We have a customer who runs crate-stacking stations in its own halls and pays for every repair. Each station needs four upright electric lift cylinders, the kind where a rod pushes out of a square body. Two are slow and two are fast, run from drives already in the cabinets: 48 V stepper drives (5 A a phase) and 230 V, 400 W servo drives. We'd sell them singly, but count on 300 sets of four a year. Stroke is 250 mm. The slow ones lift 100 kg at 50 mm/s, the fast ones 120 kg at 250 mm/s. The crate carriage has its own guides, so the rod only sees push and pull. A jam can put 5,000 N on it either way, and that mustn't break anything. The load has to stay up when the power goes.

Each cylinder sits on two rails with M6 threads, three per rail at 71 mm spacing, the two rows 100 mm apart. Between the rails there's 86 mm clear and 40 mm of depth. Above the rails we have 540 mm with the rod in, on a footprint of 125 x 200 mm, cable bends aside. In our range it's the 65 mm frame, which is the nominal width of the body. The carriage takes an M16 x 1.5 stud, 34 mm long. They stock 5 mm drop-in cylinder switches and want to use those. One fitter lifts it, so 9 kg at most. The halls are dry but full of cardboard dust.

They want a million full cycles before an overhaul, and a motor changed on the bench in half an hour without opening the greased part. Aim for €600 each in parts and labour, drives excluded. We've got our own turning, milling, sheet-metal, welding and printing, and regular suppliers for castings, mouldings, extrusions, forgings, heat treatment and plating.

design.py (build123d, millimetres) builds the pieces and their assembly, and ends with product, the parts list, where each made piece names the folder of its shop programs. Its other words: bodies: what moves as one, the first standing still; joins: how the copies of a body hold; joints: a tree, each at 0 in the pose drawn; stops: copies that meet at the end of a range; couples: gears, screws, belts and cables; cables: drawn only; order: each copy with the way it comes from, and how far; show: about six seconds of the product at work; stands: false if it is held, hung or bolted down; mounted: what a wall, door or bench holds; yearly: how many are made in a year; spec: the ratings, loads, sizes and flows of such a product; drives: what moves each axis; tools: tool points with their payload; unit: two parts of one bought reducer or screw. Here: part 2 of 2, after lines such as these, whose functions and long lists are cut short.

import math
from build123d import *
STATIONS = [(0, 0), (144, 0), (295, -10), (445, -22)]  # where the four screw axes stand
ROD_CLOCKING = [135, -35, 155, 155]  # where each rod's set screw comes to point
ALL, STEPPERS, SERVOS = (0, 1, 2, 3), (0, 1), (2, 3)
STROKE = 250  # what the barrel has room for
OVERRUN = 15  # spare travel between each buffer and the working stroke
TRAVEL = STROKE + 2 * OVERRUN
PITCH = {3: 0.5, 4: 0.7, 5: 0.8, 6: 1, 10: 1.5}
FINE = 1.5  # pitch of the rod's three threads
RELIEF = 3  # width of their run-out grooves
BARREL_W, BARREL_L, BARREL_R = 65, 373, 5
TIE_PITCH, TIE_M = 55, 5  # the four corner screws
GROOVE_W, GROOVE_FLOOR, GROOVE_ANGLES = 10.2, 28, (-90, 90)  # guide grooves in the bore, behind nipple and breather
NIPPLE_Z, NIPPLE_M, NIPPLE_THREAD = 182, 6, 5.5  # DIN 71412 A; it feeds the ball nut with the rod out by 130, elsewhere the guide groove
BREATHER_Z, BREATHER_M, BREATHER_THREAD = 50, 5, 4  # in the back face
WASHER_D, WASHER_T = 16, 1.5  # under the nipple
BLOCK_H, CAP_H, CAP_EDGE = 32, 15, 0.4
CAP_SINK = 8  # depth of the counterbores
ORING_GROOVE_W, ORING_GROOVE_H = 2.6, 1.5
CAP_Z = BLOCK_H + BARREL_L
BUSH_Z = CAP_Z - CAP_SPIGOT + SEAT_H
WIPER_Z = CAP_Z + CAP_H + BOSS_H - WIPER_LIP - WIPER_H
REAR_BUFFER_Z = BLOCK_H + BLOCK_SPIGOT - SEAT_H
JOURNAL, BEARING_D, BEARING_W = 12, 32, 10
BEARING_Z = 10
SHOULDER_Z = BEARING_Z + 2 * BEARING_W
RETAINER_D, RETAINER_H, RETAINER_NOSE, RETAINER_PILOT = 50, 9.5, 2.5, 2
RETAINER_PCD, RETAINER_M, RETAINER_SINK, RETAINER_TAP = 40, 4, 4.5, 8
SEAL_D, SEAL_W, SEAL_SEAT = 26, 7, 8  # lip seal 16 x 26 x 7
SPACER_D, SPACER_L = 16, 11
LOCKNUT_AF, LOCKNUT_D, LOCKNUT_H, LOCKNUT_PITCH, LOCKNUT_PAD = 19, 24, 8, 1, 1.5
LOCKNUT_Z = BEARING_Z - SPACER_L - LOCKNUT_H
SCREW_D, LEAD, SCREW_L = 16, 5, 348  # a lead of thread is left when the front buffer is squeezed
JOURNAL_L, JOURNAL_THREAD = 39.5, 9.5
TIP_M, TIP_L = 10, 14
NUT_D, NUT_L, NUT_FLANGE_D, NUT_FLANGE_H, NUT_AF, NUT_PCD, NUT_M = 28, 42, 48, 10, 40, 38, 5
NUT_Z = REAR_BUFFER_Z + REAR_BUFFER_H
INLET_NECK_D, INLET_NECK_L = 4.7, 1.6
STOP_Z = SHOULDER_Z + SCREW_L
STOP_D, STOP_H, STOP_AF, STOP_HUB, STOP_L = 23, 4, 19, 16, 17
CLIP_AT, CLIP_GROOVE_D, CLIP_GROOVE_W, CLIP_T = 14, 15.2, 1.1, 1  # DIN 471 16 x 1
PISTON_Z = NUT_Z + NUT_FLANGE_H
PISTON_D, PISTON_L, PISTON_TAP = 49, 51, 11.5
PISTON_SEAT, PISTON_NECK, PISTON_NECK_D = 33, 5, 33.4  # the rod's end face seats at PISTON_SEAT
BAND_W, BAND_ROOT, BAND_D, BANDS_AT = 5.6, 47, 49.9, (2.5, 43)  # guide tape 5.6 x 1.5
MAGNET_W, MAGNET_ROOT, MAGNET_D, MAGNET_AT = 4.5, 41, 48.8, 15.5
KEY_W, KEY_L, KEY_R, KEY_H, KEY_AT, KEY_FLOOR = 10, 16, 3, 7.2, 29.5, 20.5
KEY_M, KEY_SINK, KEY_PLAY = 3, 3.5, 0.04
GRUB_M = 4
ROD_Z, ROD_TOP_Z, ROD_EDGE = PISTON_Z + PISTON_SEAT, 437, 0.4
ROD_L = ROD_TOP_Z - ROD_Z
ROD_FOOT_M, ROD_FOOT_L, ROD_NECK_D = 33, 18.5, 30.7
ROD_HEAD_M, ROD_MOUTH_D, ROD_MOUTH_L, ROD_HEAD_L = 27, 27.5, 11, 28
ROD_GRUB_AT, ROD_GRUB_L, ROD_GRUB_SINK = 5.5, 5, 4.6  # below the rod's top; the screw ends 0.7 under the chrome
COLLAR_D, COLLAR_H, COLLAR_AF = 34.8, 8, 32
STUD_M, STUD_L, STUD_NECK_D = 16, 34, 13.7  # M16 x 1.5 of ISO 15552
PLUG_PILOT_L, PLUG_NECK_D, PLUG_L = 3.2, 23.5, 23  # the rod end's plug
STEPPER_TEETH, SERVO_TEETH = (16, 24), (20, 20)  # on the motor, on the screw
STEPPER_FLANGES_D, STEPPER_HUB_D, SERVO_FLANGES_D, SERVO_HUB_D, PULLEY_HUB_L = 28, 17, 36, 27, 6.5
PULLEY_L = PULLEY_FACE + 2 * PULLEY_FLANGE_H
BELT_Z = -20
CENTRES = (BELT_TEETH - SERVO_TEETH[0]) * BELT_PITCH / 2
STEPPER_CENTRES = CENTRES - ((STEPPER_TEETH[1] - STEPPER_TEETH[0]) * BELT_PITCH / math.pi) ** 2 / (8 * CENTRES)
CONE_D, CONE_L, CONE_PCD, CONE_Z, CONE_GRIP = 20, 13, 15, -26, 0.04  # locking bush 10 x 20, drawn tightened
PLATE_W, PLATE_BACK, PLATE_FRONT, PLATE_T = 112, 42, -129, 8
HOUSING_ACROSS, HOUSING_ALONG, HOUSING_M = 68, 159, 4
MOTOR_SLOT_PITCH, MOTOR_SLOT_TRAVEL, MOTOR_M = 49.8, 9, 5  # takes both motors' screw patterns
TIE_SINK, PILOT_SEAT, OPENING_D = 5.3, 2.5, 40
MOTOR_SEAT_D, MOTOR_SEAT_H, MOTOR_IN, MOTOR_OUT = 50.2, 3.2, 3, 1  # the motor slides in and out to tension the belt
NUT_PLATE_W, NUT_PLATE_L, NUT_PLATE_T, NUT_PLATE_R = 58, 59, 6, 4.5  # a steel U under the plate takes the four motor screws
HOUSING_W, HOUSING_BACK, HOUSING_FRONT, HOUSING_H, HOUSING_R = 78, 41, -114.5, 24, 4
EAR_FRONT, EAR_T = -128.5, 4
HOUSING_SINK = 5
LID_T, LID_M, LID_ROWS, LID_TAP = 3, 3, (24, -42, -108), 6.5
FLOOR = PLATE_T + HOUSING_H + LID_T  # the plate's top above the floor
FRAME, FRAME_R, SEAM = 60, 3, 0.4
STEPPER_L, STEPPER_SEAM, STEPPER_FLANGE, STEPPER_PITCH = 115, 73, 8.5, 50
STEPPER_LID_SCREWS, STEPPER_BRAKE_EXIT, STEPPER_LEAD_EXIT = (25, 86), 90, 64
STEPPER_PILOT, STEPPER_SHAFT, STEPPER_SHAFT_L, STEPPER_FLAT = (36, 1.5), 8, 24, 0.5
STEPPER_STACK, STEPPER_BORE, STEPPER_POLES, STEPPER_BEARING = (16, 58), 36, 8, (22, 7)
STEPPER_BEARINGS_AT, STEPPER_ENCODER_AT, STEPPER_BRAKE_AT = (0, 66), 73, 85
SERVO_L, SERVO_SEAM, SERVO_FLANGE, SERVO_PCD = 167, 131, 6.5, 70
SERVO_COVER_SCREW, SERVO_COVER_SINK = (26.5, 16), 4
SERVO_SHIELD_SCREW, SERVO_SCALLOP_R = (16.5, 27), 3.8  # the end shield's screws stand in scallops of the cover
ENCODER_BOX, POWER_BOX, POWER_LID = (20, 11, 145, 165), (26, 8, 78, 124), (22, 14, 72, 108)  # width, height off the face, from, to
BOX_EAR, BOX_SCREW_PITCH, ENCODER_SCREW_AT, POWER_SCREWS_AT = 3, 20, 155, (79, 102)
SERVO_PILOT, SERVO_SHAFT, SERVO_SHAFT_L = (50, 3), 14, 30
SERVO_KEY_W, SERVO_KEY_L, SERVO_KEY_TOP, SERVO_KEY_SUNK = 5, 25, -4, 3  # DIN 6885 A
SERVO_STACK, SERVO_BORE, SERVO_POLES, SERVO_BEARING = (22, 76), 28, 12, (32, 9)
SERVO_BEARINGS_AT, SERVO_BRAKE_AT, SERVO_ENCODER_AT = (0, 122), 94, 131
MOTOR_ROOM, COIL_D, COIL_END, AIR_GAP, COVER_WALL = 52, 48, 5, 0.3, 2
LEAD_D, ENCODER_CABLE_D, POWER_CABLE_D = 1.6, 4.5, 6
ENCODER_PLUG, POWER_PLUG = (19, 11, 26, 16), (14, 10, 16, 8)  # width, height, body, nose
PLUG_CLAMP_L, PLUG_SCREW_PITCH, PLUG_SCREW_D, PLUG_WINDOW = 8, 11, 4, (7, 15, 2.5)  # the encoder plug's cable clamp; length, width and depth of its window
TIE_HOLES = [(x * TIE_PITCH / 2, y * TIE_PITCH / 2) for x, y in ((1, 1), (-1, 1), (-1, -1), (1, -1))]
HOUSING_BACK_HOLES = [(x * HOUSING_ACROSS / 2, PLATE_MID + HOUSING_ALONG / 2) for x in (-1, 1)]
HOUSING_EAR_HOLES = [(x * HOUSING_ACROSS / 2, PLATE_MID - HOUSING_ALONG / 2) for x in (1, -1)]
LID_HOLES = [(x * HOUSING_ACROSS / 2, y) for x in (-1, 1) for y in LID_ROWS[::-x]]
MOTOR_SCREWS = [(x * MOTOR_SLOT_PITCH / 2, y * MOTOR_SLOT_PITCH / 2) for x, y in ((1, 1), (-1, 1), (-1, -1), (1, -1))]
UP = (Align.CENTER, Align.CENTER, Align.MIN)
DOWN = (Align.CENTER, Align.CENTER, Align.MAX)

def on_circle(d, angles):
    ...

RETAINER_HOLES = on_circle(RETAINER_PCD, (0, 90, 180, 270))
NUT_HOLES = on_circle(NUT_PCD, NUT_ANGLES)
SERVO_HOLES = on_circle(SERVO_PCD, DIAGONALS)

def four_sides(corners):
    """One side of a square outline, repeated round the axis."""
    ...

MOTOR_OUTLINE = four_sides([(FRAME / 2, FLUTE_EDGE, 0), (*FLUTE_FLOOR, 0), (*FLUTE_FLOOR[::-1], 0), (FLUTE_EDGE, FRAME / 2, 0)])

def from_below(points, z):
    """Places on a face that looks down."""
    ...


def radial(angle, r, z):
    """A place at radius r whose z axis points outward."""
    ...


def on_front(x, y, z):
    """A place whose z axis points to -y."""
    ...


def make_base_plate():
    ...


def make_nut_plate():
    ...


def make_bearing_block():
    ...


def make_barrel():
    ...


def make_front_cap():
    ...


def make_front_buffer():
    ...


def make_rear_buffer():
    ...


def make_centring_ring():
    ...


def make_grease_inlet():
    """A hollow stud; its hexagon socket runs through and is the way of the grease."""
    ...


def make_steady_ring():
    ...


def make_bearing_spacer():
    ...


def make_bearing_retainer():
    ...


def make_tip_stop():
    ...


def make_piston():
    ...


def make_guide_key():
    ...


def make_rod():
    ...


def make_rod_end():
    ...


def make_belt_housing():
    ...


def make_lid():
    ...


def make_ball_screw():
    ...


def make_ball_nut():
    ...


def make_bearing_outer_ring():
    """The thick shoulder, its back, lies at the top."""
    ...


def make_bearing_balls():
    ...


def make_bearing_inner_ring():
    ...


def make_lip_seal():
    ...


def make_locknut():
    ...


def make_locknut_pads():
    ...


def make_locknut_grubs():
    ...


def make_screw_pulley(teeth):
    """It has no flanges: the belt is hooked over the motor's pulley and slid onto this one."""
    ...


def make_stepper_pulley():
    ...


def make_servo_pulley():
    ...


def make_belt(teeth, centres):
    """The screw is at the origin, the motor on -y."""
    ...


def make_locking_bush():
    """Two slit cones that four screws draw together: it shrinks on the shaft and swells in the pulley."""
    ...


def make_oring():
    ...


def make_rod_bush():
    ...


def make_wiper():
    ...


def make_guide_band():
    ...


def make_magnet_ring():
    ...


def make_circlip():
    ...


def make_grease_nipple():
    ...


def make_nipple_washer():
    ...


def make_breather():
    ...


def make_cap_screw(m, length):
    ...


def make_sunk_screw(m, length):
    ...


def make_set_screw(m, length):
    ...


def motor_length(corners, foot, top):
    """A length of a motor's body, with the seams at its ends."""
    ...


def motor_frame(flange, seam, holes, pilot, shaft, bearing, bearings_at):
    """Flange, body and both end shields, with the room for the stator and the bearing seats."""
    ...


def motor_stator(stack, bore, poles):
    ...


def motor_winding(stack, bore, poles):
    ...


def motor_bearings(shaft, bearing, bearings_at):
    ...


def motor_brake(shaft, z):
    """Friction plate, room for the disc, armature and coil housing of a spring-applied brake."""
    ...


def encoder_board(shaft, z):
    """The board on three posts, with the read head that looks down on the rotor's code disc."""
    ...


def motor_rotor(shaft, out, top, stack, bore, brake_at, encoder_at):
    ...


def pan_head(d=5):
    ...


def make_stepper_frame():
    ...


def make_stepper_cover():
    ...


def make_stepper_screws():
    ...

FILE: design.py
def make_stepper_rotor():
    with BuildPart() as rotor:
        add(motor_rotor(STEPPER_SHAFT, STEPPER_SHAFT_L, STEPPER_BRAKE_AT + 10, STEPPER_STACK, STEPPER_BORE, STEPPER_BRAKE_AT, STEPPER_ENCODER_AT))
        with Locations((STEPPER_SHAFT - STEPPER_FLAT, 0, -3)):
            Box(STEPPER_SHAFT, STEPPER_SHAFT, STEPPER_SHAFT_L, align=DOWN, mode=Mode.SUBTRACT)  # flat
    return rotor.part


def make_servo_frame():
    return motor_frame(SERVO_FLANGE, SERVO_SEAM, SERVO_HOLES, SERVO_PILOT, SERVO_SHAFT, SERVO_BEARING, SERVO_BEARINGS_AT)


SERVO_COVER_SCREWS = [(x, y, SERVO_L - SERVO_COVER_SINK) for x, y, _ in four_sides([(*SERVO_COVER_SCREW, 0)])]
SERVO_SHIELD_SCREWS = [(x, y, SERVO_SEAM) for x, y, _ in four_sides([(*SERVO_SHIELD_SCREW, 0)])]
BOX_SCREWS = [on_front(x * BOX_SCREW_PITCH / 2, -FRAME / 2 - box[1] + BOX_EAR, z) for box, rows in ((ENCODER_BOX, [ENCODER_SCREW_AT]), (POWER_LID, POWER_SCREWS_AT)) for z in rows for x in (-1, 1)]


def make_servo_cover():
    with BuildPart() as cover:
        add(motor_length(MOTOR_OUTLINE, SERVO_SEAM, SERVO_L))
        with Locations(*SERVO_COVER_SCREWS):
            Cylinder(3.2, SERVO_COVER_SINK, align=UP, mode=Mode.SUBTRACT)
            with Locations((0, 0, 1.5)):
                Cylinder(4.8, SERVO_COVER_SINK, align=UP, mode=Mode.SUBTRACT)
        with Locations(*SERVO_SHIELD_SCREWS):
            Cylinder(SERVO_SCALLOP_R, SERVO_L - SERVO_SEAM, align=UP, mode=Mode.SUBTRACT)
        with Locations((0, 0, SERVO_SEAM)):
            Cylinder(MOTOR_ROOM / 2 - 1, SERVO_L - SERVO_SEAM - COVER_WALL - SERVO_COVER_SINK, align=UP, mode=Mode.SUBTRACT)
    return cover.part


def cable_box(width, height, foot, top):
    """A box on the motor's front face, whose top slopes outward."""
    with BuildPart() as box:
        with BuildSketch(Plane.YZ):
            Polygon((-FRAME / 2, foot), (-FRAME / 2, top), (-FRAME / 2 - height, top - 0.35 * height), (-FRAME / 2 - height, foot), align=None)
        extrude(amount=width / 2, both=True)
        chamfer(box.faces().sort_by(Axis.Y)[0].edges(), 0.8)
    return box.part


ENCODER_EXIT = (5, -FRAME / 2 - ENCODER_BOX[1] / 2, ENCODER_BOX[2])
POWER_EXIT = (0, -FRAME / 2 - POWER_LID[1] / 2 - 1, POWER_LID[2])


def make_servo_boxes():
    with BuildPart() as boxes:
        for box in (ENCODER_BOX, POWER_BOX, POWER_LID):
            add(cable_box(*box))
        with Locations(*BOX_SCREWS):
            Cylinder(3, ENCODER_BOX[1] - BOX_EAR, align=DOWN)  # ears
            Cylinder(3, BOX_EAR, align=UP, mode=Mode.SUBTRACT)
        for place, d in ((ENCODER_EXIT, ENCODER_CABLE_D), (POWER_EXIT, POWER_CABLE_D)):
            with Locations(place):
                Cylinder(d / 2 + 0.1, d, align=UP, mode=Mode.SUBTRACT)  # ways of the cables
    return boxes.part


def make_servo_screws():
    with BuildPart() as screws:
        with Locations(*SERVO_COVER_SCREWS, *SERVO_SHIELD_SCREWS, *BOX_SCREWS):
            add(pan_head())
    return screws.part


def servo_key():
    with BuildPart() as key:
        with BuildSketch(Plane(radial(0, SERVO_SHAFT / 2 - SERVO_KEY_SUNK, SERVO_KEY_TOP - SERVO_KEY_L / 2))):
            SlotOverall(SERVO_KEY_L, SERVO_KEY_W)
        extrude(amount=SERVO_KEY_W)
    return key.part


def make_servo_rotor():
    with BuildPart() as rotor:
        add(motor_rotor(SERVO_SHAFT, SERVO_SHAFT_L, SERVO_ENCODER_AT + 8, SERVO_STACK, SERVO_BORE, SERVO_BRAKE_AT, SERVO_ENCODER_AT))
        add(servo_key())
    return rotor.part


def make_plug(width, height, body, nose, cable_d):
    """A keyed plug that lies on z = 0; its cable enters at x = 0 and its nose points to +x."""
    with BuildPart() as plug:
        Box(body, width, height, align=(Align.MIN, Align.CENTER, Align.MIN))
        chamfer(plug.edges(), 1)
        with Locations((body, 0, height / 2)):
            Box(nose, width - 6, height - 3, align=(Align.MIN, Align.CENTER, Align.CENTER))
            with Locations((0, 0, height / 2 - 1.5)):
                Box(nose, 3, 1.2, align=(Align.MIN, Align.CENTER, Align.MIN))  # key and latch
            with Locations((nose, 0, 0)):
                Box(nose, width - 8, height - 5, mode=Mode.SUBTRACT)
        with Locations((body / 2, 0, height)):
            Box(body / 4, width - 6, 1.6, mode=Mode.SUBTRACT)  # finger grip
        with Locations(radial(0, 0, height / 2)):
            Cylinder(cable_d / 2 + 0.1, cable_d, align=UP, mode=Mode.SUBTRACT)
    return plug.part


def make_encoder_plug():
    """Its hood has a window, and a cable clamp with two screws; a latch lies on its nose."""
    width, height, body, nose = ENCODER_PLUG
    with BuildPart() as plug:
        add(make_plug(*ENCODER_PLUG, ENCODER_CABLE_D))
        with Locations((PLUG_CLAMP_L, 0, height)):
            Box(*PLUG_WINDOW, align=(Align.MIN, Align.CENTER, Align.MAX), mode=Mode.SUBTRACT)
        with Locations(*[(PLUG_CLAMP_L / 2, y * PLUG_SCREW_PITCH / 2, height - 2) for y in (-1, 1)]):
            Cylinder(PLUG_SCREW_D / 2 + 0.4, 2, align=UP, mode=Mode.SUBTRACT)
            add(pan_head(PLUG_SCREW_D))
        with Locations((body + 2, 0, height - 1.5)):
            Box(nose / 2, width / 3, 2.5, align=(Align.MIN, Align.CENTER, Align.MIN))
    return plug.part


# ======== Where the pieces go ========

STEPPER_AT, SERVO_AT = Pos(0, -STEPPER_CENTRES, 0), Pos(0, -CENTRES, 0)
HUB_GRUB_Z = BELT_Z + (PULLEY_L + PULLEY_HUB_L) / 2
BEARINGS = [Pos(0, 0, BEARING_Z), Location((0, 0, SHOULDER_Z), (180, 0, 0))]
# Plugs: cylinder, where the cable enters, heading, rise
ENCODER_PLUGS = [(2, (-58, 4, 0), 66, 0), (3, (-62, -205, -FLOOR), 200, 0)]
POWER_PLUGS = [(2, (-20, -54, 97), 30, 45), (3, (60, -235, -FLOOR), -10, 0)]


def station(k):
    return Pos(*STATIONS[k], FLOOR)


def in_each(piece, places, cylinders=ALL):
    """Copies of a piece at these places, in each of these cylinders."""
    return [station(k) * place * piece for k in cylinders for place in places]


def on_each_rod(piece, place):
    return [station(k) * Rot(0, 0, ROD_CLOCKING[k]) * place * piece for k in ALL]


def at(z):
    return [Pos(0, 0, z)]


def from_above(points, z):
    return [Pos(x, y, z) for x, y in points]


def plug_place(place, heading, rise):
    return Location(place, (0, 0, heading)) * Rot(0, -rise, 0)


def on_steppers(piece, places=(Pos(),)):
    return in_each(piece, [STEPPER_AT * place for place in places], STEPPERS)


def on_servos(piece, places=(Pos(),)):
    return in_each(piece, [SERVO_AT * place for place in places], SERVOS)


def in_mesh(teeth):
    """A screw pulley's place, turned so that its grooves take the belt's teeth."""
    return [Location((0, 0, BELT_Z), (0, 0, 180 / teeth))]


if __name__ == "__main__":
    encoder_plug, power_plug, nut_plate = make_encoder_plug(), make_plug(*POWER_PLUG, POWER_CABLE_D), make_nut_plate()
    assembly = Compound(children=[
        *in_each(make_base_plate(), at(0)),  # Base plate
        *in_each(make_bearing_block(), at(0)),  # Bearing block
        *in_each(make_barrel(), at(BLOCK_H)),  # Barrel
        *in_each(make_front_cap(), at(CAP_Z)),  # Front cap
        *in_each(make_cap_screw(TIE_M, 45), from_below(TIE_HOLES, TIE_SINK - PLATE_T)),  # Foot screw
        *in_each(make_cap_screw(TIE_M, 16), from_above(TIE_HOLES, CAP_Z + CAP_H - CAP_SINK)),  # Cap screw
        *in_each(make_oring(), at(BLOCK_H - ORING_GROOVE_H / 2) + at(CAP_Z + ORING_GROOVE_H / 2)),  # O-ring
        *in_each(make_rod_bush(), at(BUSH_Z)),  # Rod bush
        *in_each(make_wiper(), at(WIPER_Z)),  # Wiper
        *in_each(make_front_buffer(), from_below([(0, 0)], BUSH_Z)),  # Front buffer
        *in_each(make_rear_buffer(), at(REAR_BUFFER_Z)),  # Rear buffer
        *in_each(make_nipple_washer(), [radial(-90, BARREL_W / 2, NIPPLE_Z)]),  # Nipple washer
        *in_each(make_grease_nipple(), [radial(-90, BARREL_W / 2 + WASHER_T, NIPPLE_Z)]),  # Grease nipple
        *in_each(make_breather(), [radial(90, BARREL_W / 2, BREATHER_Z)]),  # Breather
        *in_each(make_bearing_outer_ring(), BEARINGS),  # Bearing outer ring
        *in_each(make_bearing_balls(), BEARINGS),  # Bearing balls
        *in_each(make_bearing_inner_ring(), BEARINGS),  # Bearing inner ring
        *in_each(make_bearing_retainer(), at(-RETAINER_PILOT)),  # Bearing retainer
        *in_each(make_cap_screw(RETAINER_M, 12), from_below(RETAINER_HOLES, RETAINER_SINK - RETAINER_PILOT)),  # Retainer screw
        *in_each(make_lip_seal(), at(BEARING_Z - SEAL_SEAT)),  # Lip seal
        *in_each(make_ball_screw(), at(SHOULDER_Z)),  # Ball screw
        *in_each(make_bearing_spacer(), at(BEARING_Z - SPACER_L)),  # Bearing spacer
        *in_each(make_locknut(), at(LOCKNUT_Z)),  # Locknut
        *in_each(make_locknut_pads(), at(LOCKNUT_Z)),  # Locknut pads
        *in_each(make_locknut_grubs(), at(LOCKNUT_Z)),  # Locknut grub screws
        *in_each(make_tip_stop(), at(STOP_Z)),  # Tip stop
        *in_each(make_steady_ring(), at(STOP_Z + STOP_H)),  # Steady ring
        *in_each(make_circlip(), at(STOP_Z + CLIP_AT)),  # Circlip
        *in_each(make_ball_nut(), at(NUT_Z)),  # Ball nut
        *in_each(make_grease_inlet(), [radial(-90, NUT_AF / 2, NUT_Z + NUT_FLANGE_H / 2)]),  # Grease inlet
        *in_each(make_piston(), at(PISTON_Z)),  # Piston
        *in_each(make_cap_screw(NUT_M, 20), from_below(NUT_HOLES, NUT_Z)),  # Nut screw
        *in_each(make_guide_band(), [Pos(0, 0, PISTON_Z + z) for z in BANDS_AT]),  # Guide band
        *in_each(make_magnet_ring(), at(PISTON_Z + MAGNET_AT)),  # Magnet ring
        *in_each(make_guide_key(), [radial(a, KEY_FLOOR, PISTON_Z + KEY_AT) for a in GROOVE_ANGLES]),  # Guide key
        *in_each(make_cap_screw(KEY_M, 8), [radial(a, KEY_FLOOR + KEY_H - KEY_SINK, PISTON_Z + KEY_AT) for a in GROOVE_ANGLES]),  # Key screw
        *in_each(make_set_screw(GRUB_M, 8), [radial(0, ROD_NECK_D / 2 + 8, ROD_Z + PISTON_NECK / 2)]),  # Piston set screw
        *on_each_rod(make_rod(), Pos(0, 0, ROD_Z)),  # Rod
        *on_each_rod(make_rod_end(), Pos(0, 0, ROD_TOP_Z)),  # Rod end
        *on_each_rod(make_set_screw(GRUB_M, ROD_GRUB_L), radial(0, PLUG_NECK_D / 2 + ROD_GRUB_L, ROD_TOP_Z - ROD_GRUB_AT)),  # Rod set screw
        *in_each(make_screw_pulley(STEPPER_TEETH[1]), in_mesh(STEPPER_TEETH[1]), STEPPERS),  # Stepper screw pulley
        *in_each(make_screw_pulley(SERVO_TEETH[1]), in_mesh(SERVO_TEETH[1]), SERVOS),  # Screw pulley
        *in_each(make_locking_bush(), at(CONE_Z)),  # Locking bush
        *in_each(make_belt(STEPPER_TEETH, STEPPER_CENTRES), at(BELT_Z), STEPPERS),  # Stepper belt
        *in_each(make_belt(SERVO_TEETH, CENTRES), at(BELT_Z), SERVOS),  # Belt
        *in_each(make_belt_housing(), at(-PLATE_T)),  # Belt housing
        *in_each(make_cap_screw(HOUSING_M, 25), from_below(HOUSING_BACK_HOLES, HOUSING_SINK - HOUSING_H - PLATE_T)),  # Housing screw
        *in_each(make_sunk_screw(HOUSING_M, 10), from_below(HOUSING_EAR_HOLES, -EAR_T - PLATE_T)),  # Ear screw
        *in_each(make_lid(), at(-FLOOR)),  # Lid
        *in_each(make_sunk_screw(LID_M, 8), from_below(LID_HOLES, -FLOOR)),  # Lid screw
        *on_steppers(make_stepper_frame()),  # Stepper frame
        *on_steppers(make_stepper_cover()),  # Stepper cover
        *on_steppers(make_stepper_screws()),  # Stepper cover screws
        *on_steppers(motor_stator(STEPPER_STACK, STEPPER_BORE, STEPPER_POLES)),  # Stepper stator
        *on_steppers(motor_winding(STEPPER_STACK, STEPPER_BORE, STEPPER_POLES)),  # Stepper winding
        *on_steppers(motor_bearings(STEPPER_SHAFT, STEPPER_BEARING, STEPPER_BEARINGS_AT)),  # Stepper bearings
        *on_steppers(motor_brake(STEPPER_SHAFT, STEPPER_BRAKE_AT)),  # Stepper brake
        *on_steppers(encoder_board(STEPPER_SHAFT, STEPPER_ENCODER_AT)),  # Stepper encoder
        *on_steppers(make_stepper_rotor()),  # Stepper rotor
        *on_steppers(make_stepper_pulley(), at(BELT_Z)),  # Stepper pulley
        *on_steppers(make_set_screw(GRUB_M, 4), [radial(0, STEPPER_SHAFT / 2 - STEPPER_FLAT + 4, HUB_GRUB_Z), radial(90, STEPPER_SHAFT / 2 + 4, HUB_GRUB_Z)]),  # Stepper set screw
        *on_steppers(make_cap_screw(MOTOR_M, 22), from_above(MOTOR_SCREWS, STEPPER_FLANGE)),  # Stepper screw
        *on_steppers(make_centring_ring(), at(-MOTOR_SEAT_H)),  # Centring ring
        *on_servos(make_servo_frame()),  # Servo frame
        *on_servos(make_servo_cover()),  # Servo cover
        *on_servos(make_servo_boxes()),  # Servo cable boxes
        *on_servos(make_servo_screws()),  # Servo cover screws
        *on_servos(motor_stator(SERVO_STACK, SERVO_BORE, SERVO_POLES)),  # Servo stator
        *on_servos(motor_winding(SERVO_STACK, SERVO_BORE, SERVO_POLES)),  # Servo winding
        *on_servos(motor_bearings(SERVO_SHAFT, SERVO_BEARING, SERVO_BEARINGS_AT)),  # Servo bearings
        *on_servos(motor_brake(SERVO_SHAFT, SERVO_BRAKE_AT)),  # Servo brake
        *on_servos(encoder_board(SERVO_SHAFT, SERVO_ENCODER_AT)),  # Servo encoder
        *on_servos(make_servo_rotor()),  # Servo rotor
        *on_servos(make_servo_pulley(), at(BELT_Z)),  # Servo pulley
        *on_servos(make_set_screw(GRUB_M, 4), [radial(0, SERVO_SHAFT / 2 - SERVO_KEY_SUNK + SERVO_KEY_W + 4, HUB_GRUB_Z), radial(90, SERVO_SHAFT / 2 + 4, HUB_GRUB_Z)]),  # Servo set screw
        *on_servos(make_cap_screw(MOTOR_M, 20), from_above(MOTOR_SCREWS, SERVO_FLANGE)),  # Servo screw
        *[copy for on_motors in (on_steppers, on_servos) for copy in on_motors(nut_plate, at(-PLATE_T - NUT_PLATE_T))],  # Nut plate
        *[station(k) * plug_place(*lie) * encoder_plug for k, *lie in ENCODER_PLUGS],  # Encoder plug
        *[station(k) * plug_place(*lie) * power_plug for k, *lie in POWER_PLUGS],  # Power plug
    ])


# ======== The product ========


def thread(male, d, pitch, start, end):
    return {"male": male, "d": d, "pitch": pitch, "from": list(start), "to": list(end)}


def axial_thread(male, d, pitch, z0, z1, x=0, y=0):
    return thread(male, d, pitch, (x, y, z0), (x, y, z1))


def radial_thread(d, angle, r0, r1, z):
    return thread(False, d, PITCH[d], radial(angle, r0, z).position, radial(angle, r1, z).position)


def hub_threads(bore, hub):
    return [radial_thread(GRUB_M, a, bore / 2, hub / 2, (PULLEY_L + PULLEY_HUB_L) / 2) for a in (0, 90)]


def fitting_thread(m, length, neck=0):
    return axial_thread(True, m, PITCH[m], -length, -neck)


def made(folder, material, finish, *threads):
    return {"folder": folder, "material": material, "finish": finish, **({"threads": list(threads)} if threads else {})}


def bought(name, material, finish, grams, *threads):
    return {"bought": name, "material": material, "finish": finish, "grams": grams, **({"threads": list(threads)} if threads else {})}


def fastener(name):
    return {"bought": name, "finish": "blackened steel"}


ALLOY, BLACK, MOTOR_BLACK = "aluminium 6061-T6", "#26272a anodised aluminium", "#222324 paint"
BALL_SCREW = f"ball screw and nut 16 x 5, three circuits, thread {SCREW_L} long, ends machined, 7.6 kN"
BEARING = "angular contact ball bearing 7201 B, 12 x 32 x 10, paired back to back"
LOCKNUT = "precision locknut M12x1 with two brass pads and grub screws"
STEPPER = "stepper motor 60 mm, 3 N m, 5 A, with 24 V brake of 1.5 N m and 1000-line encoder"
SERVO = "AC servo motor 60 mm, 230 V 400 W, 1.27 N m, 3000 rpm, with 24 V brake of 1.5 N m and encoder"
BELT = "timing belt HTD 5M, 15 wide, endless, 285 long, 57 teeth"

PIECES = {
    "Base plate": made("base_plate", ALLOY, BLACK),
    "Bearing block": made("bearing_block", ALLOY, BLACK),
    "Barrel": made("barrel", "aluminium 6063-T6", "silver anodised aluminium"),
    "Front cap": made("front_cap", ALLOY, BLACK),
    "Front buffer": made("front_buffer", "TPU", "#c9a13b rubber"),
    "Rear buffer": made("rear_buffer", "TPU", "#c9a13b rubber"),
    "Grease inlet": made("grease_inlet", "brass C360", "brass", fitting_thread(NIPPLE_M, NIPPLE_THREAD, INLET_NECK_L)),
    "Nut plate": made("nut_plate", "mild steel S235", "blackened steel"),
    "Centring ring": made("centring_ring", ALLOY, "aluminium"),
    "Bearing retainer": made("bearing_retainer", "steel C45", "blackened steel"),
    "Bearing spacer": made("bearing_spacer", "steel C45", "ground steel"),
    "Tip stop": made("tip_stop", "steel C45", "blackened steel"),
    "Steady ring": made("steady_ring", "acetal (POM)", "white plastic"),
    "Piston": made("piston", ALLOY, "aluminium", axial_thread(False, ROD_FOOT_M, FINE, PISTON_SEAT + PISTON_NECK, PISTON_L)),
    "Guide key": made("guide_key", "acetal (POM)", "white plastic"),
    "Rod": made("rod", "steel C45", "chrome", axial_thread(True, ROD_FOOT_M, FINE, PISTON_NECK, ROD_FOOT_L - RELIEF), axial_thread(False, ROD_HEAD_M, FINE, ROD_L - ROD_HEAD_L + RELIEF, ROD_L - ROD_MOUTH_L)),
    "Rod end": made("rod_end", "steel C45", "blackened steel", axial_thread(True, ROD_HEAD_M, FINE, -PLUG_L, -ROD_MOUTH_L), axial_thread(True, STUD_M, FINE, COLLAR_H + RELIEF, COLLAR_H + STUD_L)),
    "Belt housing": made("belt_housing", ALLOY, BLACK),
    "Lid": made("lid", "aluminium 5052-H32", BLACK),
    "Ball screw": bought(BALL_SCREW, "bearing steel", "bright steel", 528, axial_thread(True, SCREW_D, LEAD, 0, SCREW_L), axial_thread(True, JOURNAL, LOCKNUT_PITCH, -JOURNAL_L, JOURNAL_THREAD - JOURNAL_L), axial_thread(True, TIP_M, PITCH[TIP_M], SCREW_L + RELIEF, SCREW_L + TIP_L)),
    "Ball nut": bought(BALL_SCREW, "bearing steel", "grey steel", 190, axial_thread(False, SCREW_D, LEAD, 1, NUT_L - 1), radial_thread(NIPPLE_M, -90, NUT_AF / 2 - 8, NUT_AF / 2, NUT_FLANGE_H / 2)),
    "Bearing outer ring": bought(BEARING, "bearing steel", "ground steel", 18),
    "Bearing balls": bought(BEARING, "bearing steel", "bright steel", 8),
    "Bearing inner ring": bought(BEARING, "bearing steel", "ground steel", 10),
    "Locknut": bought(LOCKNUT, "steel", "blackened steel", 14, axial_thread(False, JOURNAL, LOCKNUT_PITCH, 0, LOCKNUT_H)),
    "Locknut pads": bought(LOCKNUT, "brass", "brass", 0.2),
    "Locknut grub screws": bought(LOCKNUT, "steel", "blackened steel", 0.6),
    "Screw pulley": bought("timing pulley HTD 5M, 20 teeth, 15 mm belt, bore 20, no flanges", "steel C45", "blackened steel", 49),
    "Stepper screw pulley": bought("timing pulley HTD 5M, 24 teeth, 15 mm belt, bore 20, no flanges", "steel C45", "blackened steel", 98),
    "Stepper pulley": bought("timing pulley HTD 5M, 16 teeth, 15 mm belt, bore 8, short hub 17 x 6.5", "aluminium 6061", "aluminium", 23, *hub_threads(STEPPER_SHAFT, STEPPER_HUB_D)),
    "Servo pulley": bought("timing pulley HTD 5M, 20 teeth, 15 mm belt, bore 14, keyway", "aluminium 6061", "aluminium", 34, *hub_threads(SERVO_SHAFT, SERVO_HUB_D)),
    "Locking bush": bought("keyless locking bush 10 x 20 x 13, four M2.5 screws, 19 N m", "steel", "bright steel", 24),
    "Belt": bought(BELT, "rubber", "black rubber", 15),
    "Stepper belt": bought(BELT, "rubber", "black rubber", 15),
    "Rod bush": bought("wrapped composite bush 35 x 39 x 20", "mild steel strip with sintered bronze and PTFE lining", "tin-plated steel", 35),
    "Lip seal": bought("rotary shaft seal 16 x 26 x 7, type A, nbr", "rubber", "black rubber", 5),
    "Wiper": bought("rod wiper 35 x 43 x 5/6.5, polyurethane", "TPU", "#35397a rubber", 3),
    "O-ring": {"bought": "ORING 58x2", "material": "rubber NBR"},
    "Guide band": {**bought("piston guide band 50 x 47 x 5.6, PTFE tape, split", "PTFE", "#7a5c3a plastic", 3), "flexible": True},
    "Magnet ring": bought("piston magnet ring 49 x 41 x 4.4, rubber-bonded, split", "rubber", "dark brown rubber", 9),
    "Circlip": bought("shaft circlip DIN 471 16 x 1, groove 15.2 x 1.1", "spring steel", "blackened spring steel", 0.8),
    "Grease nipple": bought("brass cone-head lubricator M6, straight", "brass", "brass", 3, fitting_thread(NIPPLE_M, NIPPLE_THREAD)),
    "Nipple washer": bought("washer 6.4 x 16 x 1.5", "steel", "#3d392f blackened steel", 2),
    "Breather": bought("breather plug M5, sintered bronze", "brass", "brass", 2, fitting_thread(BREATHER_M, BREATHER_THREAD)),
    "Stepper frame": bought(STEPPER, "die-cast aluminium", MOTOR_BLACK, 470),
    "Stepper cover": bought(STEPPER, "die-cast aluminium", MOTOR_BLACK, 110),
    "Stepper cover screws": bought(STEPPER, "steel", "blackened steel", 0.5),
    "Stepper stator": bought(STEPPER, "laminated steel", "grey steel", 210),
    "Stepper winding": bought(STEPPER, "copper", "copper", 220),
    "Stepper bearings": bought(STEPPER, "bearing steel", "ground steel", 25),
    "Stepper brake": bought(STEPPER, "steel", "zinc steel", 350),
    "Stepper encoder": bought(STEPPER, "FR4", "green plastic", 13),
    "Stepper rotor": bought(STEPPER, "steel", "ground steel", 400),
    "Servo frame": bought(SERVO, "aluminium", MOTOR_BLACK, 440),
    "Servo cover": bought(SERVO, "die-cast aluminium", MOTOR_BLACK, 110),
    "Servo cable boxes": bought(SERVO, "PA6-GF30", "#222324 plastic", 25),
    "Servo cover screws": bought(SERVO, "steel", "zinc steel", 3.5),
    "Servo stator": bought(SERVO, "laminated steel", "grey steel", 310),
    "Servo winding": bought(SERVO, "copper", "copper", 230),
    "Servo bearings": bought(SERVO, "bearing steel", "ground steel", 60),
    "Servo brake": bought(SERVO, "steel", "zinc steel", 320),
    "Servo encoder": bought(SERVO, "FR4", "green plastic", 17),
    "Servo rotor": bought(SERVO, "steel", "ground steel", 380),
    "Encoder plug": bought("encoder cable plug, 9 poles, keyed", "PA6", "#2b2c2f plastic", 12),
    "Power plug": bought("motor cable plug, 6 poles, keyed, 250 V 9 A", "PA6", "#2b2c2f plastic", 6),
    "Foot screw": fastener("ISO4762 M5x45"),
    "Cap screw": fastener("ISO4762 M5x16"),
    "Retainer screw": fastener("ISO4762 M4x12"),
    "Nut screw": fastener("ISO4762 M5x20"),
    "Key screw": fastener("ISO4762 M3x8"),
    "Housing screw": fastener("ISO4762 M4x25"),
    "Stepper screw": fastener("ISO4762 M5x22"),
    "Servo screw": fastener("ISO4762 M5x20"),
    "Ear screw": fastener("ISO10642 M4x10"),
    "Lid screw": fastener("ISO10642 M3x8"),
    "Piston set screw": fastener("ISO4026 M4x8"),
    "Stepper set screw": fastener("ISO4026 M4x4"),
    "Rod set screw": fastener("ISO4026 M4x5"),
    "Servo set screw": fastener("ISO4026 M4x4"),
}

# Copies in one cylinder, where there are several
COUNT = {"Foot screw": 4, "Cap screw": 4, "O-ring": 2, "Bearing outer ring": 2, "Bearing balls": 2, "Bearing inner ring": 2, "Retainer screw": 4, "Nut screw": 6, "Guide band": 2, "Guide key": 2, "Key screw": 2,
         "Housing screw": 2, "Ear screw": 2, "Lid screw": 6, "Stepper screw": 4, "Servo screw": 4, "Stepper set screw": 2, "Servo set screw": 2}
BELTS, SCREW_PULLEYS = {"Stepper": "Stepper belt", "Servo": "Belt"}, {"Stepper": "Stepper screw pulley", "Servo": "Screw pulley"}
SERVO_ONLY = [name for name in PIECES if name.startswith("Servo")] + [BELTS["Servo"], SCREW_PULLEYS["Servo"], "Encoder plug", "Power plug"]


def copies(k, *names):
    """The copies of these pieces in cylinder k."""
    out = []
    for name in names:
        n, turn = COUNT.get(name, 1), k - SERVOS[0] if name in SERVO_ONLY else k
        out += [f"{name}-{turn * n + j + 1}" for j in range(n)]
    return out


def one(k, name, j=0):
    return copies(k, name)[j]


def motor(k):
    return "Stepper" if k in STEPPERS else "Servo"


def point(k, x, y, z):
    return [STATIONS[k][0] + x, STATIONS[k][1] + y, FLOOR + z]

def steps(k):
    """The order in which cylinder k goes together. Screws, set screws, rod, rod end and tip stop go in with medium threadlocker."""
    above, below = [0, 0, 1], [0, 0, -1]

    def put(names, way=None, travel=0):
        return {"put": names, **({"from": way, "travel": travel} if way else {})}

    def group(name, inner, way, travel):
        return [{"group": f"{name} {k + 1}", "steps": inner}, put([f"@{name} {k + 1}"], way, travel)]

    def side(angle):
        return [*on_circle(2, [angle])[0], 0]

    def bearing(j):
        return [one(k, name, j) for name in ("Bearing outer ring", "Bearing balls", "Bearing inner ring")]

    m = motor(k)
    retainer = [put(copies(k, "Bearing retainer")), put(copies(k, "Lip seal"), above, 12)]
    screw = [
        put(copies(k, "Ball screw", "Ball nut")),
        put(copies(k, "Piston"), above, 350),
        put(copies(k, "Nut screw"), below, 25),
        {"put": copies(k, "Guide band"), "in_place": "wound"},
        {"put": copies(k, "Magnet ring"), "in_place": "opened"},
        *[put([one(k, name, j)], side(angle), 12) for j, angle in enumerate(GROOVE_ANGLES) for name in ("Guide key", "Key screw")],
        put(copies(k, "Tip stop"), above, 20),
        put(copies(k, "Steady ring"), above, 20),
        {"put": copies(k, "Circlip"), "in_place": "opened"},
        put(copies(k, "Rod"), above, 320),
        put(copies(k, "Rod end"), above, 28),  # both rod threads are tightened at once, between the flats of collar and nut flange
        put(copies(k, "Rod set screw"), side(ROD_CLOCKING[k]), 8),
        put(copies(k, "Piston set screw"), side(0), 12),
        put(copies(k, "Grease inlet"), side(-90), 10),
    ]
    cap = [put(copies(k, "Front cap")), put(copies(k, "Rod bush"), below, 32), put(copies(k, "Front buffer"), below, 12), put(copies(k, "Wiper"), above, 10), put([one(k, "O-ring", 1)], below, 24)]
    drive = [
        put(copies(k, *[name for name, piece in PIECES.items() if piece.get("bought") == {"Stepper": STEPPER, "Servo": SERVO}[m]])),
        put(copies(k, f"{m} pulley"), below, 32),
        *[put([one(k, f"{m} set screw", j)], side(90 * j), 12) for j in (0, 1)],
    ]
    return [
        put(copies(k, "Bearing block")),
        put(bearing(1), below, 35),
        put(bearing(0), below, 25),
        *group("retainer", retainer, below, 15),
        put(copies(k, "Retainer screw"), below, 20),
        put(copies(k, "Rear buffer"), above, 10),
        put([one(k, "O-ring", 0)], above, 18),
        *group("screw and rod", screw, above, 80),
        put(copies(k, "Bearing spacer"), below, 42),
        put(copies(k, "Locknut", "Locknut pads", "Locknut grub screws"), below, 30),
        put(copies(k, "Barrel"), above, 455),
        put(copies(k, "Base plate"), below, 32),
        put(copies(k, "Foot screw"), below, 55),
        *group("cap", cap, above, 100),
        put(copies(k, "Cap screw"), above, 28),
        put(copies(k, "Nipple washer"), side(-90), 5),
        put(copies(k, "Grease nipple"), side(-90), 10),
        put(copies(k, "Breather"), side(90), 10),
        put(copies(k, SCREW_PULLEYS[m]), below, 22),
        put(copies(k, "Locking bush"), below, 22),
        put(copies(k, "Belt housing"), below, 28),
        put(copies(k, "Housing screw", "Ear screw"), below, 34),
        put(copies(k, "Nut plate"), side(-90), 70),
        *([put(copies(k, "Centring ring"), above, 8)] if k in STEPPERS else []),
        *group("motor", drive, above, 40),
        put(copies(k, f"{m} screw"), above, 28),
        {"put": copies(k, BELTS[m]), "in_place": "wound"},  # laid on with the motor slid in; a spring scale pulls the motor out with 120 N, and its screws get 5 N m
        put(copies(k, "Lid"), below, 8),
        put(copies(k, "Lid screw"), below, 12),
    ]


# Thrust = 2 pi x torque x belt ratio x efficiency / lead. Motor: running and peak torque in N m, rpm; the stepper's peak is its holding torque.
# The payloads and about 125 N of drag ask 70% of the running thrust from a stepper and 97% from a servo, which accelerates on its peak.
# The servo's peak is the torque limit set in its drive; the motor's own 3.82 N m would slacken a belt set with 120 N.
# The brakes hold 3100 N on a stepper unit and 2100 N on a servo unit, one and a half times the running thrust or more.
EFFICIENCY = 0.85
MOTOR_DATA = {"Stepper": (1.0, 3.0, 900, STEPPER_TEETH), "Servo": (1.27, 1.7, 3000, SERVO_TEETH)}
PAYLOAD = {"Stepper": 100, "Servo": 120}
FRAME_THRUST = 5000  # N, the load limit of this frame size, above the peak of both drives


def drive(k):
    rated, peak, rpm, teeth = MOTOR_DATA[motor(k)]
    feed = LEAD * teeth[0] / teeth[1]  # mm a turn of the motor
    thrust = 2000 * math.pi * EFFICIENCY / feed
    return {"joint": f"rod {k + 1}", "by": copies(k, f"{motor(k)} stator", f"{motor(k)} rotor"), "rated": int(rated * thrust), "peak": int(peak * thrust), "speed": round(rpm * feed / 60), "brake": True}


# Electrics. The drives, their fuses and the stop button are in the user's cabinet. Each drive trips on overload.
# The stop button makes the drives brake to rest (within 10 mm), drops the 24 V brake rail and cuts the drives 0.1 s later, as IEC 60204-1 category 1.
#   230 V AC, 2.6 A rated and 3.5 A at the torque limit from each servo drive: U, V, W and earth in the power cable (0.5 mm2 each).
#   48 V DC, 5 A a phase from each stepper drive: four leads of 0.5 mm2 (red, blue, green, yellow).
#   24 V DC, 0.3 A from each drive's brake output: two cores of the power cable, or the stepper's two white leads.
#   5 V DC, 0.2 A from each drive's encoder input: the servo's encoder cable, or the stepper's six other leads.
#   24 V DC to each drive's home and limit inputs: the user drops the switches into the barrel's T-slots, where the magnet ring trips them.
# No cable moves: the motors stand on the base plates. Routes are (x, y, z) from each cylinder's screw axis and plate top.
FACE_Y = -STEPPER_CENTRES - FRAME / 2
LEAD_COLOURS = ["#d8343a", "#2d5fb0", "#2f9a62", "#e8c52c", "#ececec", "#e8793a", "#d9567a", "#3aa6a0", "#6a4a32", "#4b4a8f"]
HANKS = [
    [(0, FACE_Y + 4, STEPPER_LEAD_EXIT), (0, -128, STEPPER_LEAD_EXIT), (12, -137, 68), (30, -128, 76), (40, -106, 80), (40, -85, 86), (52, -72, 92), (63, -60, 98), (50, -50, 104), (26, -54, 100), (0, -54, 96), (-20, -55, 96), (-30, -55, 107), (-16, -53, 116), (8, -55, 113)],
    [(0, FACE_Y + 4, STEPPER_LEAD_EXIT), (0, -128, STEPPER_LEAD_EXIT), (-11, -135, 76), (-24, -130, 100), (-28, -113, 122), (-19, -94, 127), (-3, -77, 130), (16, -60, 132), (36, -50, 134), (44, -44, 146), (30, -44, 154), (14, -58, 148), (6, -76, 140), (-3, -93, 132), (-14, -94, 141), (-11, -80, 150)],
]
TAILS = [  # where each lead of a hank ends
    [[(40, -45, 120), (55, -20, 128), (73, -9, 128)], [(44, -49, 118), (73, -19, 124), (107, 5, 126)], [(24, -50, 117), (33, -46, 120)], [(45, -55, 117), (59, -38, 122), (65, -20, 130)], [(38, -46, 123), (66, -8, 136), (85, 16, 142), (97, 20, 142)],
     [(22, -48, 120), (32, -44, 124)], [(28, -57, 113), (46, -60, 110)], [(26, -53, 110), (42, -52, 110)], [(24, -58, 118), (38, -62, 118)], [(28, -48, 116), (44, -44, 114)]],
    [[(2, -62, 156), (22, -50, 160)], [(-6, -60, 158), (13, -42, 168)], [(-14, -68, 154), (-24, -62, 150)], [(-11, -64, 160), (-5, -48, 174), (13, -38, 186)], [(-13, -66, 157), (0, -52, 164)],
     [(4, -60, 159), (28, -48, 162)], [(-8, -68, 156), (-4, -60, 160)], [(-16, -70, 152), (-26, -70, 144)], [(-10, -70, 158), (-8, -62, 164)], [(-7, -66, 154), (-2, -58, 156)]],
]
BRAKE_LEADS = [
    [[(3, -135, 87), (18, -146, 82), (35, -144, 82), (51, -131, 88), (71, -109, 100), (77, -90, 116), (65, -81, 132), (42, -78, 146), (12, -71, 165)],
     [(10, -133, 92), (42, -139, 90), (75, -142, 84), (92, -136, 82), (106, -117, 84), (106, -97, 90), (98, -80, 98), (104, -64, 104)]],
    [[(-1, -138, 86), (-15, -152, 76), (-40, -163, 66), (-59, -158, 62), (-78, -142, 60), (-89, -115, 60), (-90, -81, 62)],
     [(2, -144, 86), (-4, -170, 78), (-14, -191, 68), (-33, -201, 58), (-55, -195, 50), (-76, -176, 44), (-88, -162, 42)]],
]
ENCODER_ROUTES = [
    [(8, -140, 124), (4, -160, 104), (-20, -171, 80), (-50, -168, 56), (-75, -152, 40), (-85, -120, 28), (-84, -73, 18), (-73, -27, 8)],
    [(8, -141, 124), (10, -163, 96), (8, -174, 60), (4, -180, 20), (-10, -188, -18), (-34, -196, -29)],
]
POWER_ROUTES = [
    [(0, -136, 52), (-1, -151, 32), (-10, -168, 14), (-28, -175, 2), (-50, -166, -2), (-68, -145, 2), (-75, -117, 14), (-64, -96, 32), (-46, -76, 58), (-31, -60, 82)],
    [(0, -136, 52), (3, -150, 30), (6, -172, 4), (14, -204, -22), (34, -229, -30)],
]


def cable(k, d, finish, points, start, end=None):
    """A smooth cable of cylinder k through points; it sets out along start."""
    ways = [start, *[Vector(b) - Vector(a) for a, b in zip(points, points[2:])], Vector(points[-1]) - Vector(points[-2]) if end is None else end]
    return {"d": d, "finish": finish, "through": [["frame", point(k, *p), list(Vector(way).normalized())] for p, way in zip(points, ways)]}


def hank(k):
    """The leads of a stepper lie side by side along the hank, then part."""
    path, section = [Vector(p) for p in HANKS[k]], on_circle(1.1 * LEAD_D, (0, 180)) + on_circle(3.3 * LEAD_D, range(22, 360, 45))
    across, strands = Vector(1, 0, 0), [[] for _ in section]
    for j, p in enumerate(path):
        way = (path[min(j + 1, len(path) - 1)] - path[max(j - 1, 0)]).normalized() if j > 1 else Vector(0, -1, 0)
        across = (across - way * across.dot(way)).normalized()
        for strand, (u, v) in zip(strands, section):
            strand.append(tuple(p + across * u + way.cross(across) * v))
    return [cable(k, LEAD_D, f"{colour} plastic", strand + tail, (0, -1, 0)) for colour, strand, tail in zip(LEAD_COLOURS, strands[::-1], TAILS[k])]


def servo_cable(outlet, route, plug, plug_size, d):
    k, *lie = plug
    mouth, end = [(plug_place(*lie) * Pos(x, 0, plug_size[1] / 2)).position for x in (0, 2)]
    return cable(k, d, "black rubber", [(outlet[0], outlet[1] - CENTRES, outlet[2] + 2), *route, end], (0, 0, -1), end - mouth)


CABLES = [
    *[lead for k in STEPPERS for lead in hank(k)],
    *[cable(k, LEAD_D, "white plastic", [(x, FACE_Y + 3, STEPPER_BRAKE_EXIT), (x, FACE_Y - 3, STEPPER_BRAKE_EXIT), *route], (0, -1, 0)) for k in STEPPERS for x, route in zip((-1, 1), BRAKE_LEADS[k])],
    *[servo_cable(ENCODER_EXIT, route, plug, ENCODER_PLUG, ENCODER_CABLE_D) for route, plug in zip(ENCODER_ROUTES, ENCODER_PLUGS)],
    *[servo_cable(POWER_EXIT, route, plug, POWER_PLUG, POWER_CABLE_D) for route, plug in zip(POWER_ROUTES, POWER_PLUGS)],
]

product = {
    "name": "Folded-back electric cylinders, 65 mm frame, 250 mm stroke: two stepper and two servo units",
    "yearly": 300,  # the cylinders are sold singly, about 1,200 a year, and counted here in fours
    "pieces": PIECES,
    "bodies": {
        "frame": copies(0, "Base plate"),
        **{f"rod {k + 1}": copies(k, "Rod", "Rod end", "Rod set screw", "Piston", "Piston set screw", "Ball nut", "Grease inlet", "Nut screw", "Guide band", "Magnet ring", "Guide key", "Key screw") for k in ALL},
        **{f"screw {k + 1}": copies(k, "Ball screw", "Bearing inner ring", "Bearing spacer", "Locknut", "Locknut pads", "Locknut grub screws", "Tip stop", "Steady ring", "Circlip", SCREW_PULLEYS[motor(k)], "Locking bush") for k in ALL},
        **{f"rotor {k + 1}": copies(k, f"{motor(k)} rotor", f"{motor(k)} pulley", f"{motor(k)} set screw") for k in ALL},
    },
    "joins": [[one(k, a), one(k, b), how] for k in ALL for a, b, how in (
        ("Rod bush", "Front cap", "press"), ("Front buffer", "Front cap", "snap"), ("Rear buffer", "Bearing block", "snap"), ("Lip seal", "Bearing retainer", "press"),
        ("Locking bush", "Ball screw", "clamp"), ("Locking bush", SCREW_PULLEYS[motor(k)], "clamp"))],
    "joints": [joint for k in ALL for joint in (
        {"name": f"rod {k + 1}", "type": "slide", "on": "frame", "moves": f"rod {k + 1}", "at": point(k, 0, 0, CAP_Z), "axis": [0, 0, 1], "range": [0, TRAVEL]},  # buffer to buffer; the working stroke begins at OVERRUN
        {"name": f"screw {k + 1}", "type": "hinge", "on": "frame", "moves": f"screw {k + 1}", "at": point(k, 0, 0, BEARING_Z + BEARING_W), "axis": [0, 0, 1]},
        {"name": f"rotor {k + 1}", "type": "hinge", "on": "frame", "moves": f"rotor {k + 1}", "at": point(k, 0, -STEPPER_CENTRES if k in STEPPERS else -CENTRES, 0), "axis": [0, 0, 1]})],
    "stops": [{"joint": f"rod {k + 1}", "at": end, "between": copies(k, *pair)} for k in ALL for end, pair in ((0, ("Ball nut", "Rear buffer")), (TRAVEL, ("Piston", "Front buffer")))],
    "couples": [couple for k in ALL for couple in (
        {"follows": f"screw {k + 1}", "drive": f"rod {k + 1}", "ratio": -360 / LEAD, "between": copies(k, "Ball screw", "Ball nut"), "unit": True},
        {"follows": f"rotor {k + 1}", "drive": f"screw {k + 1}", "between": copies(k, f"{motor(k)} pulley", SCREW_PULLEYS[motor(k)]), "belt": one(k, BELTS[motor(k)])})],
    "drives": [drive(k) for k in ALL],
    "tools": [{"on": one(k, "Rod end"), "at": point(k, 0, 0, ROD_TOP_Z + COLLAR_H + STUD_L), "payload_kg": PAYLOAD[motor(k)]} for k in ALL],
    "cables": CABLES,
    "order": [step for k in ALL for step in ({"group": f"cylinder {k + 1}", "steps": steps(k)}, {"put": [f"@cylinder {k + 1}"], "from": [0, -1, 0], "travel": 250})]
    + [{"put": copies(k, name), "from": [0, 0, 1], "travel": 100} for k in SERVOS for name in ("Encoder plug", "Power plug")],
    "show": [
        {"move": {"rod 3": OVERRUN + STROKE, "rod 4": TRAVEL / 2, "rod 1": 55, "rod 2": 30}, "seconds": 1.6},
        {"move": {"rod 3": TRAVEL / 2, "rod 4": OVERRUN + STROKE, "rod 1": 105, "rod 2": 80}, "seconds": 1.5},
        {"move": {"rod 3": OVERRUN + STROKE, "rod 4": TRAVEL / 2, "rod 1": 65, "rod 2": 50}, "seconds": 1.2},
        {"move": {f"rod {k + 1}": OVERRUN for k in ALL}, "seconds": 1.5},
        {"move": {f"rod {k + 1}": 0 for k in ALL}, "seconds": 0.8},
    ],
    "stands": False,
    "mounted": [one(k, "Base plate") for k in ALL],  # each is bolted to the user's machine by its six M6 holes
    "spec": {
        "grams": 4 * 7250,  # an estimate: 6.5 to 8 kg a cylinder
        "mates": [[one(k, "Rod end"), "M16x1.5"] for k in ALL],
        "loads": [{"on": one(k, "Rod end"), "newtons": FRAME_THRUST, "way": [0, 0, way]} for k, way in zip(ALL, (-1, 1, -1, 1))],
    },
}
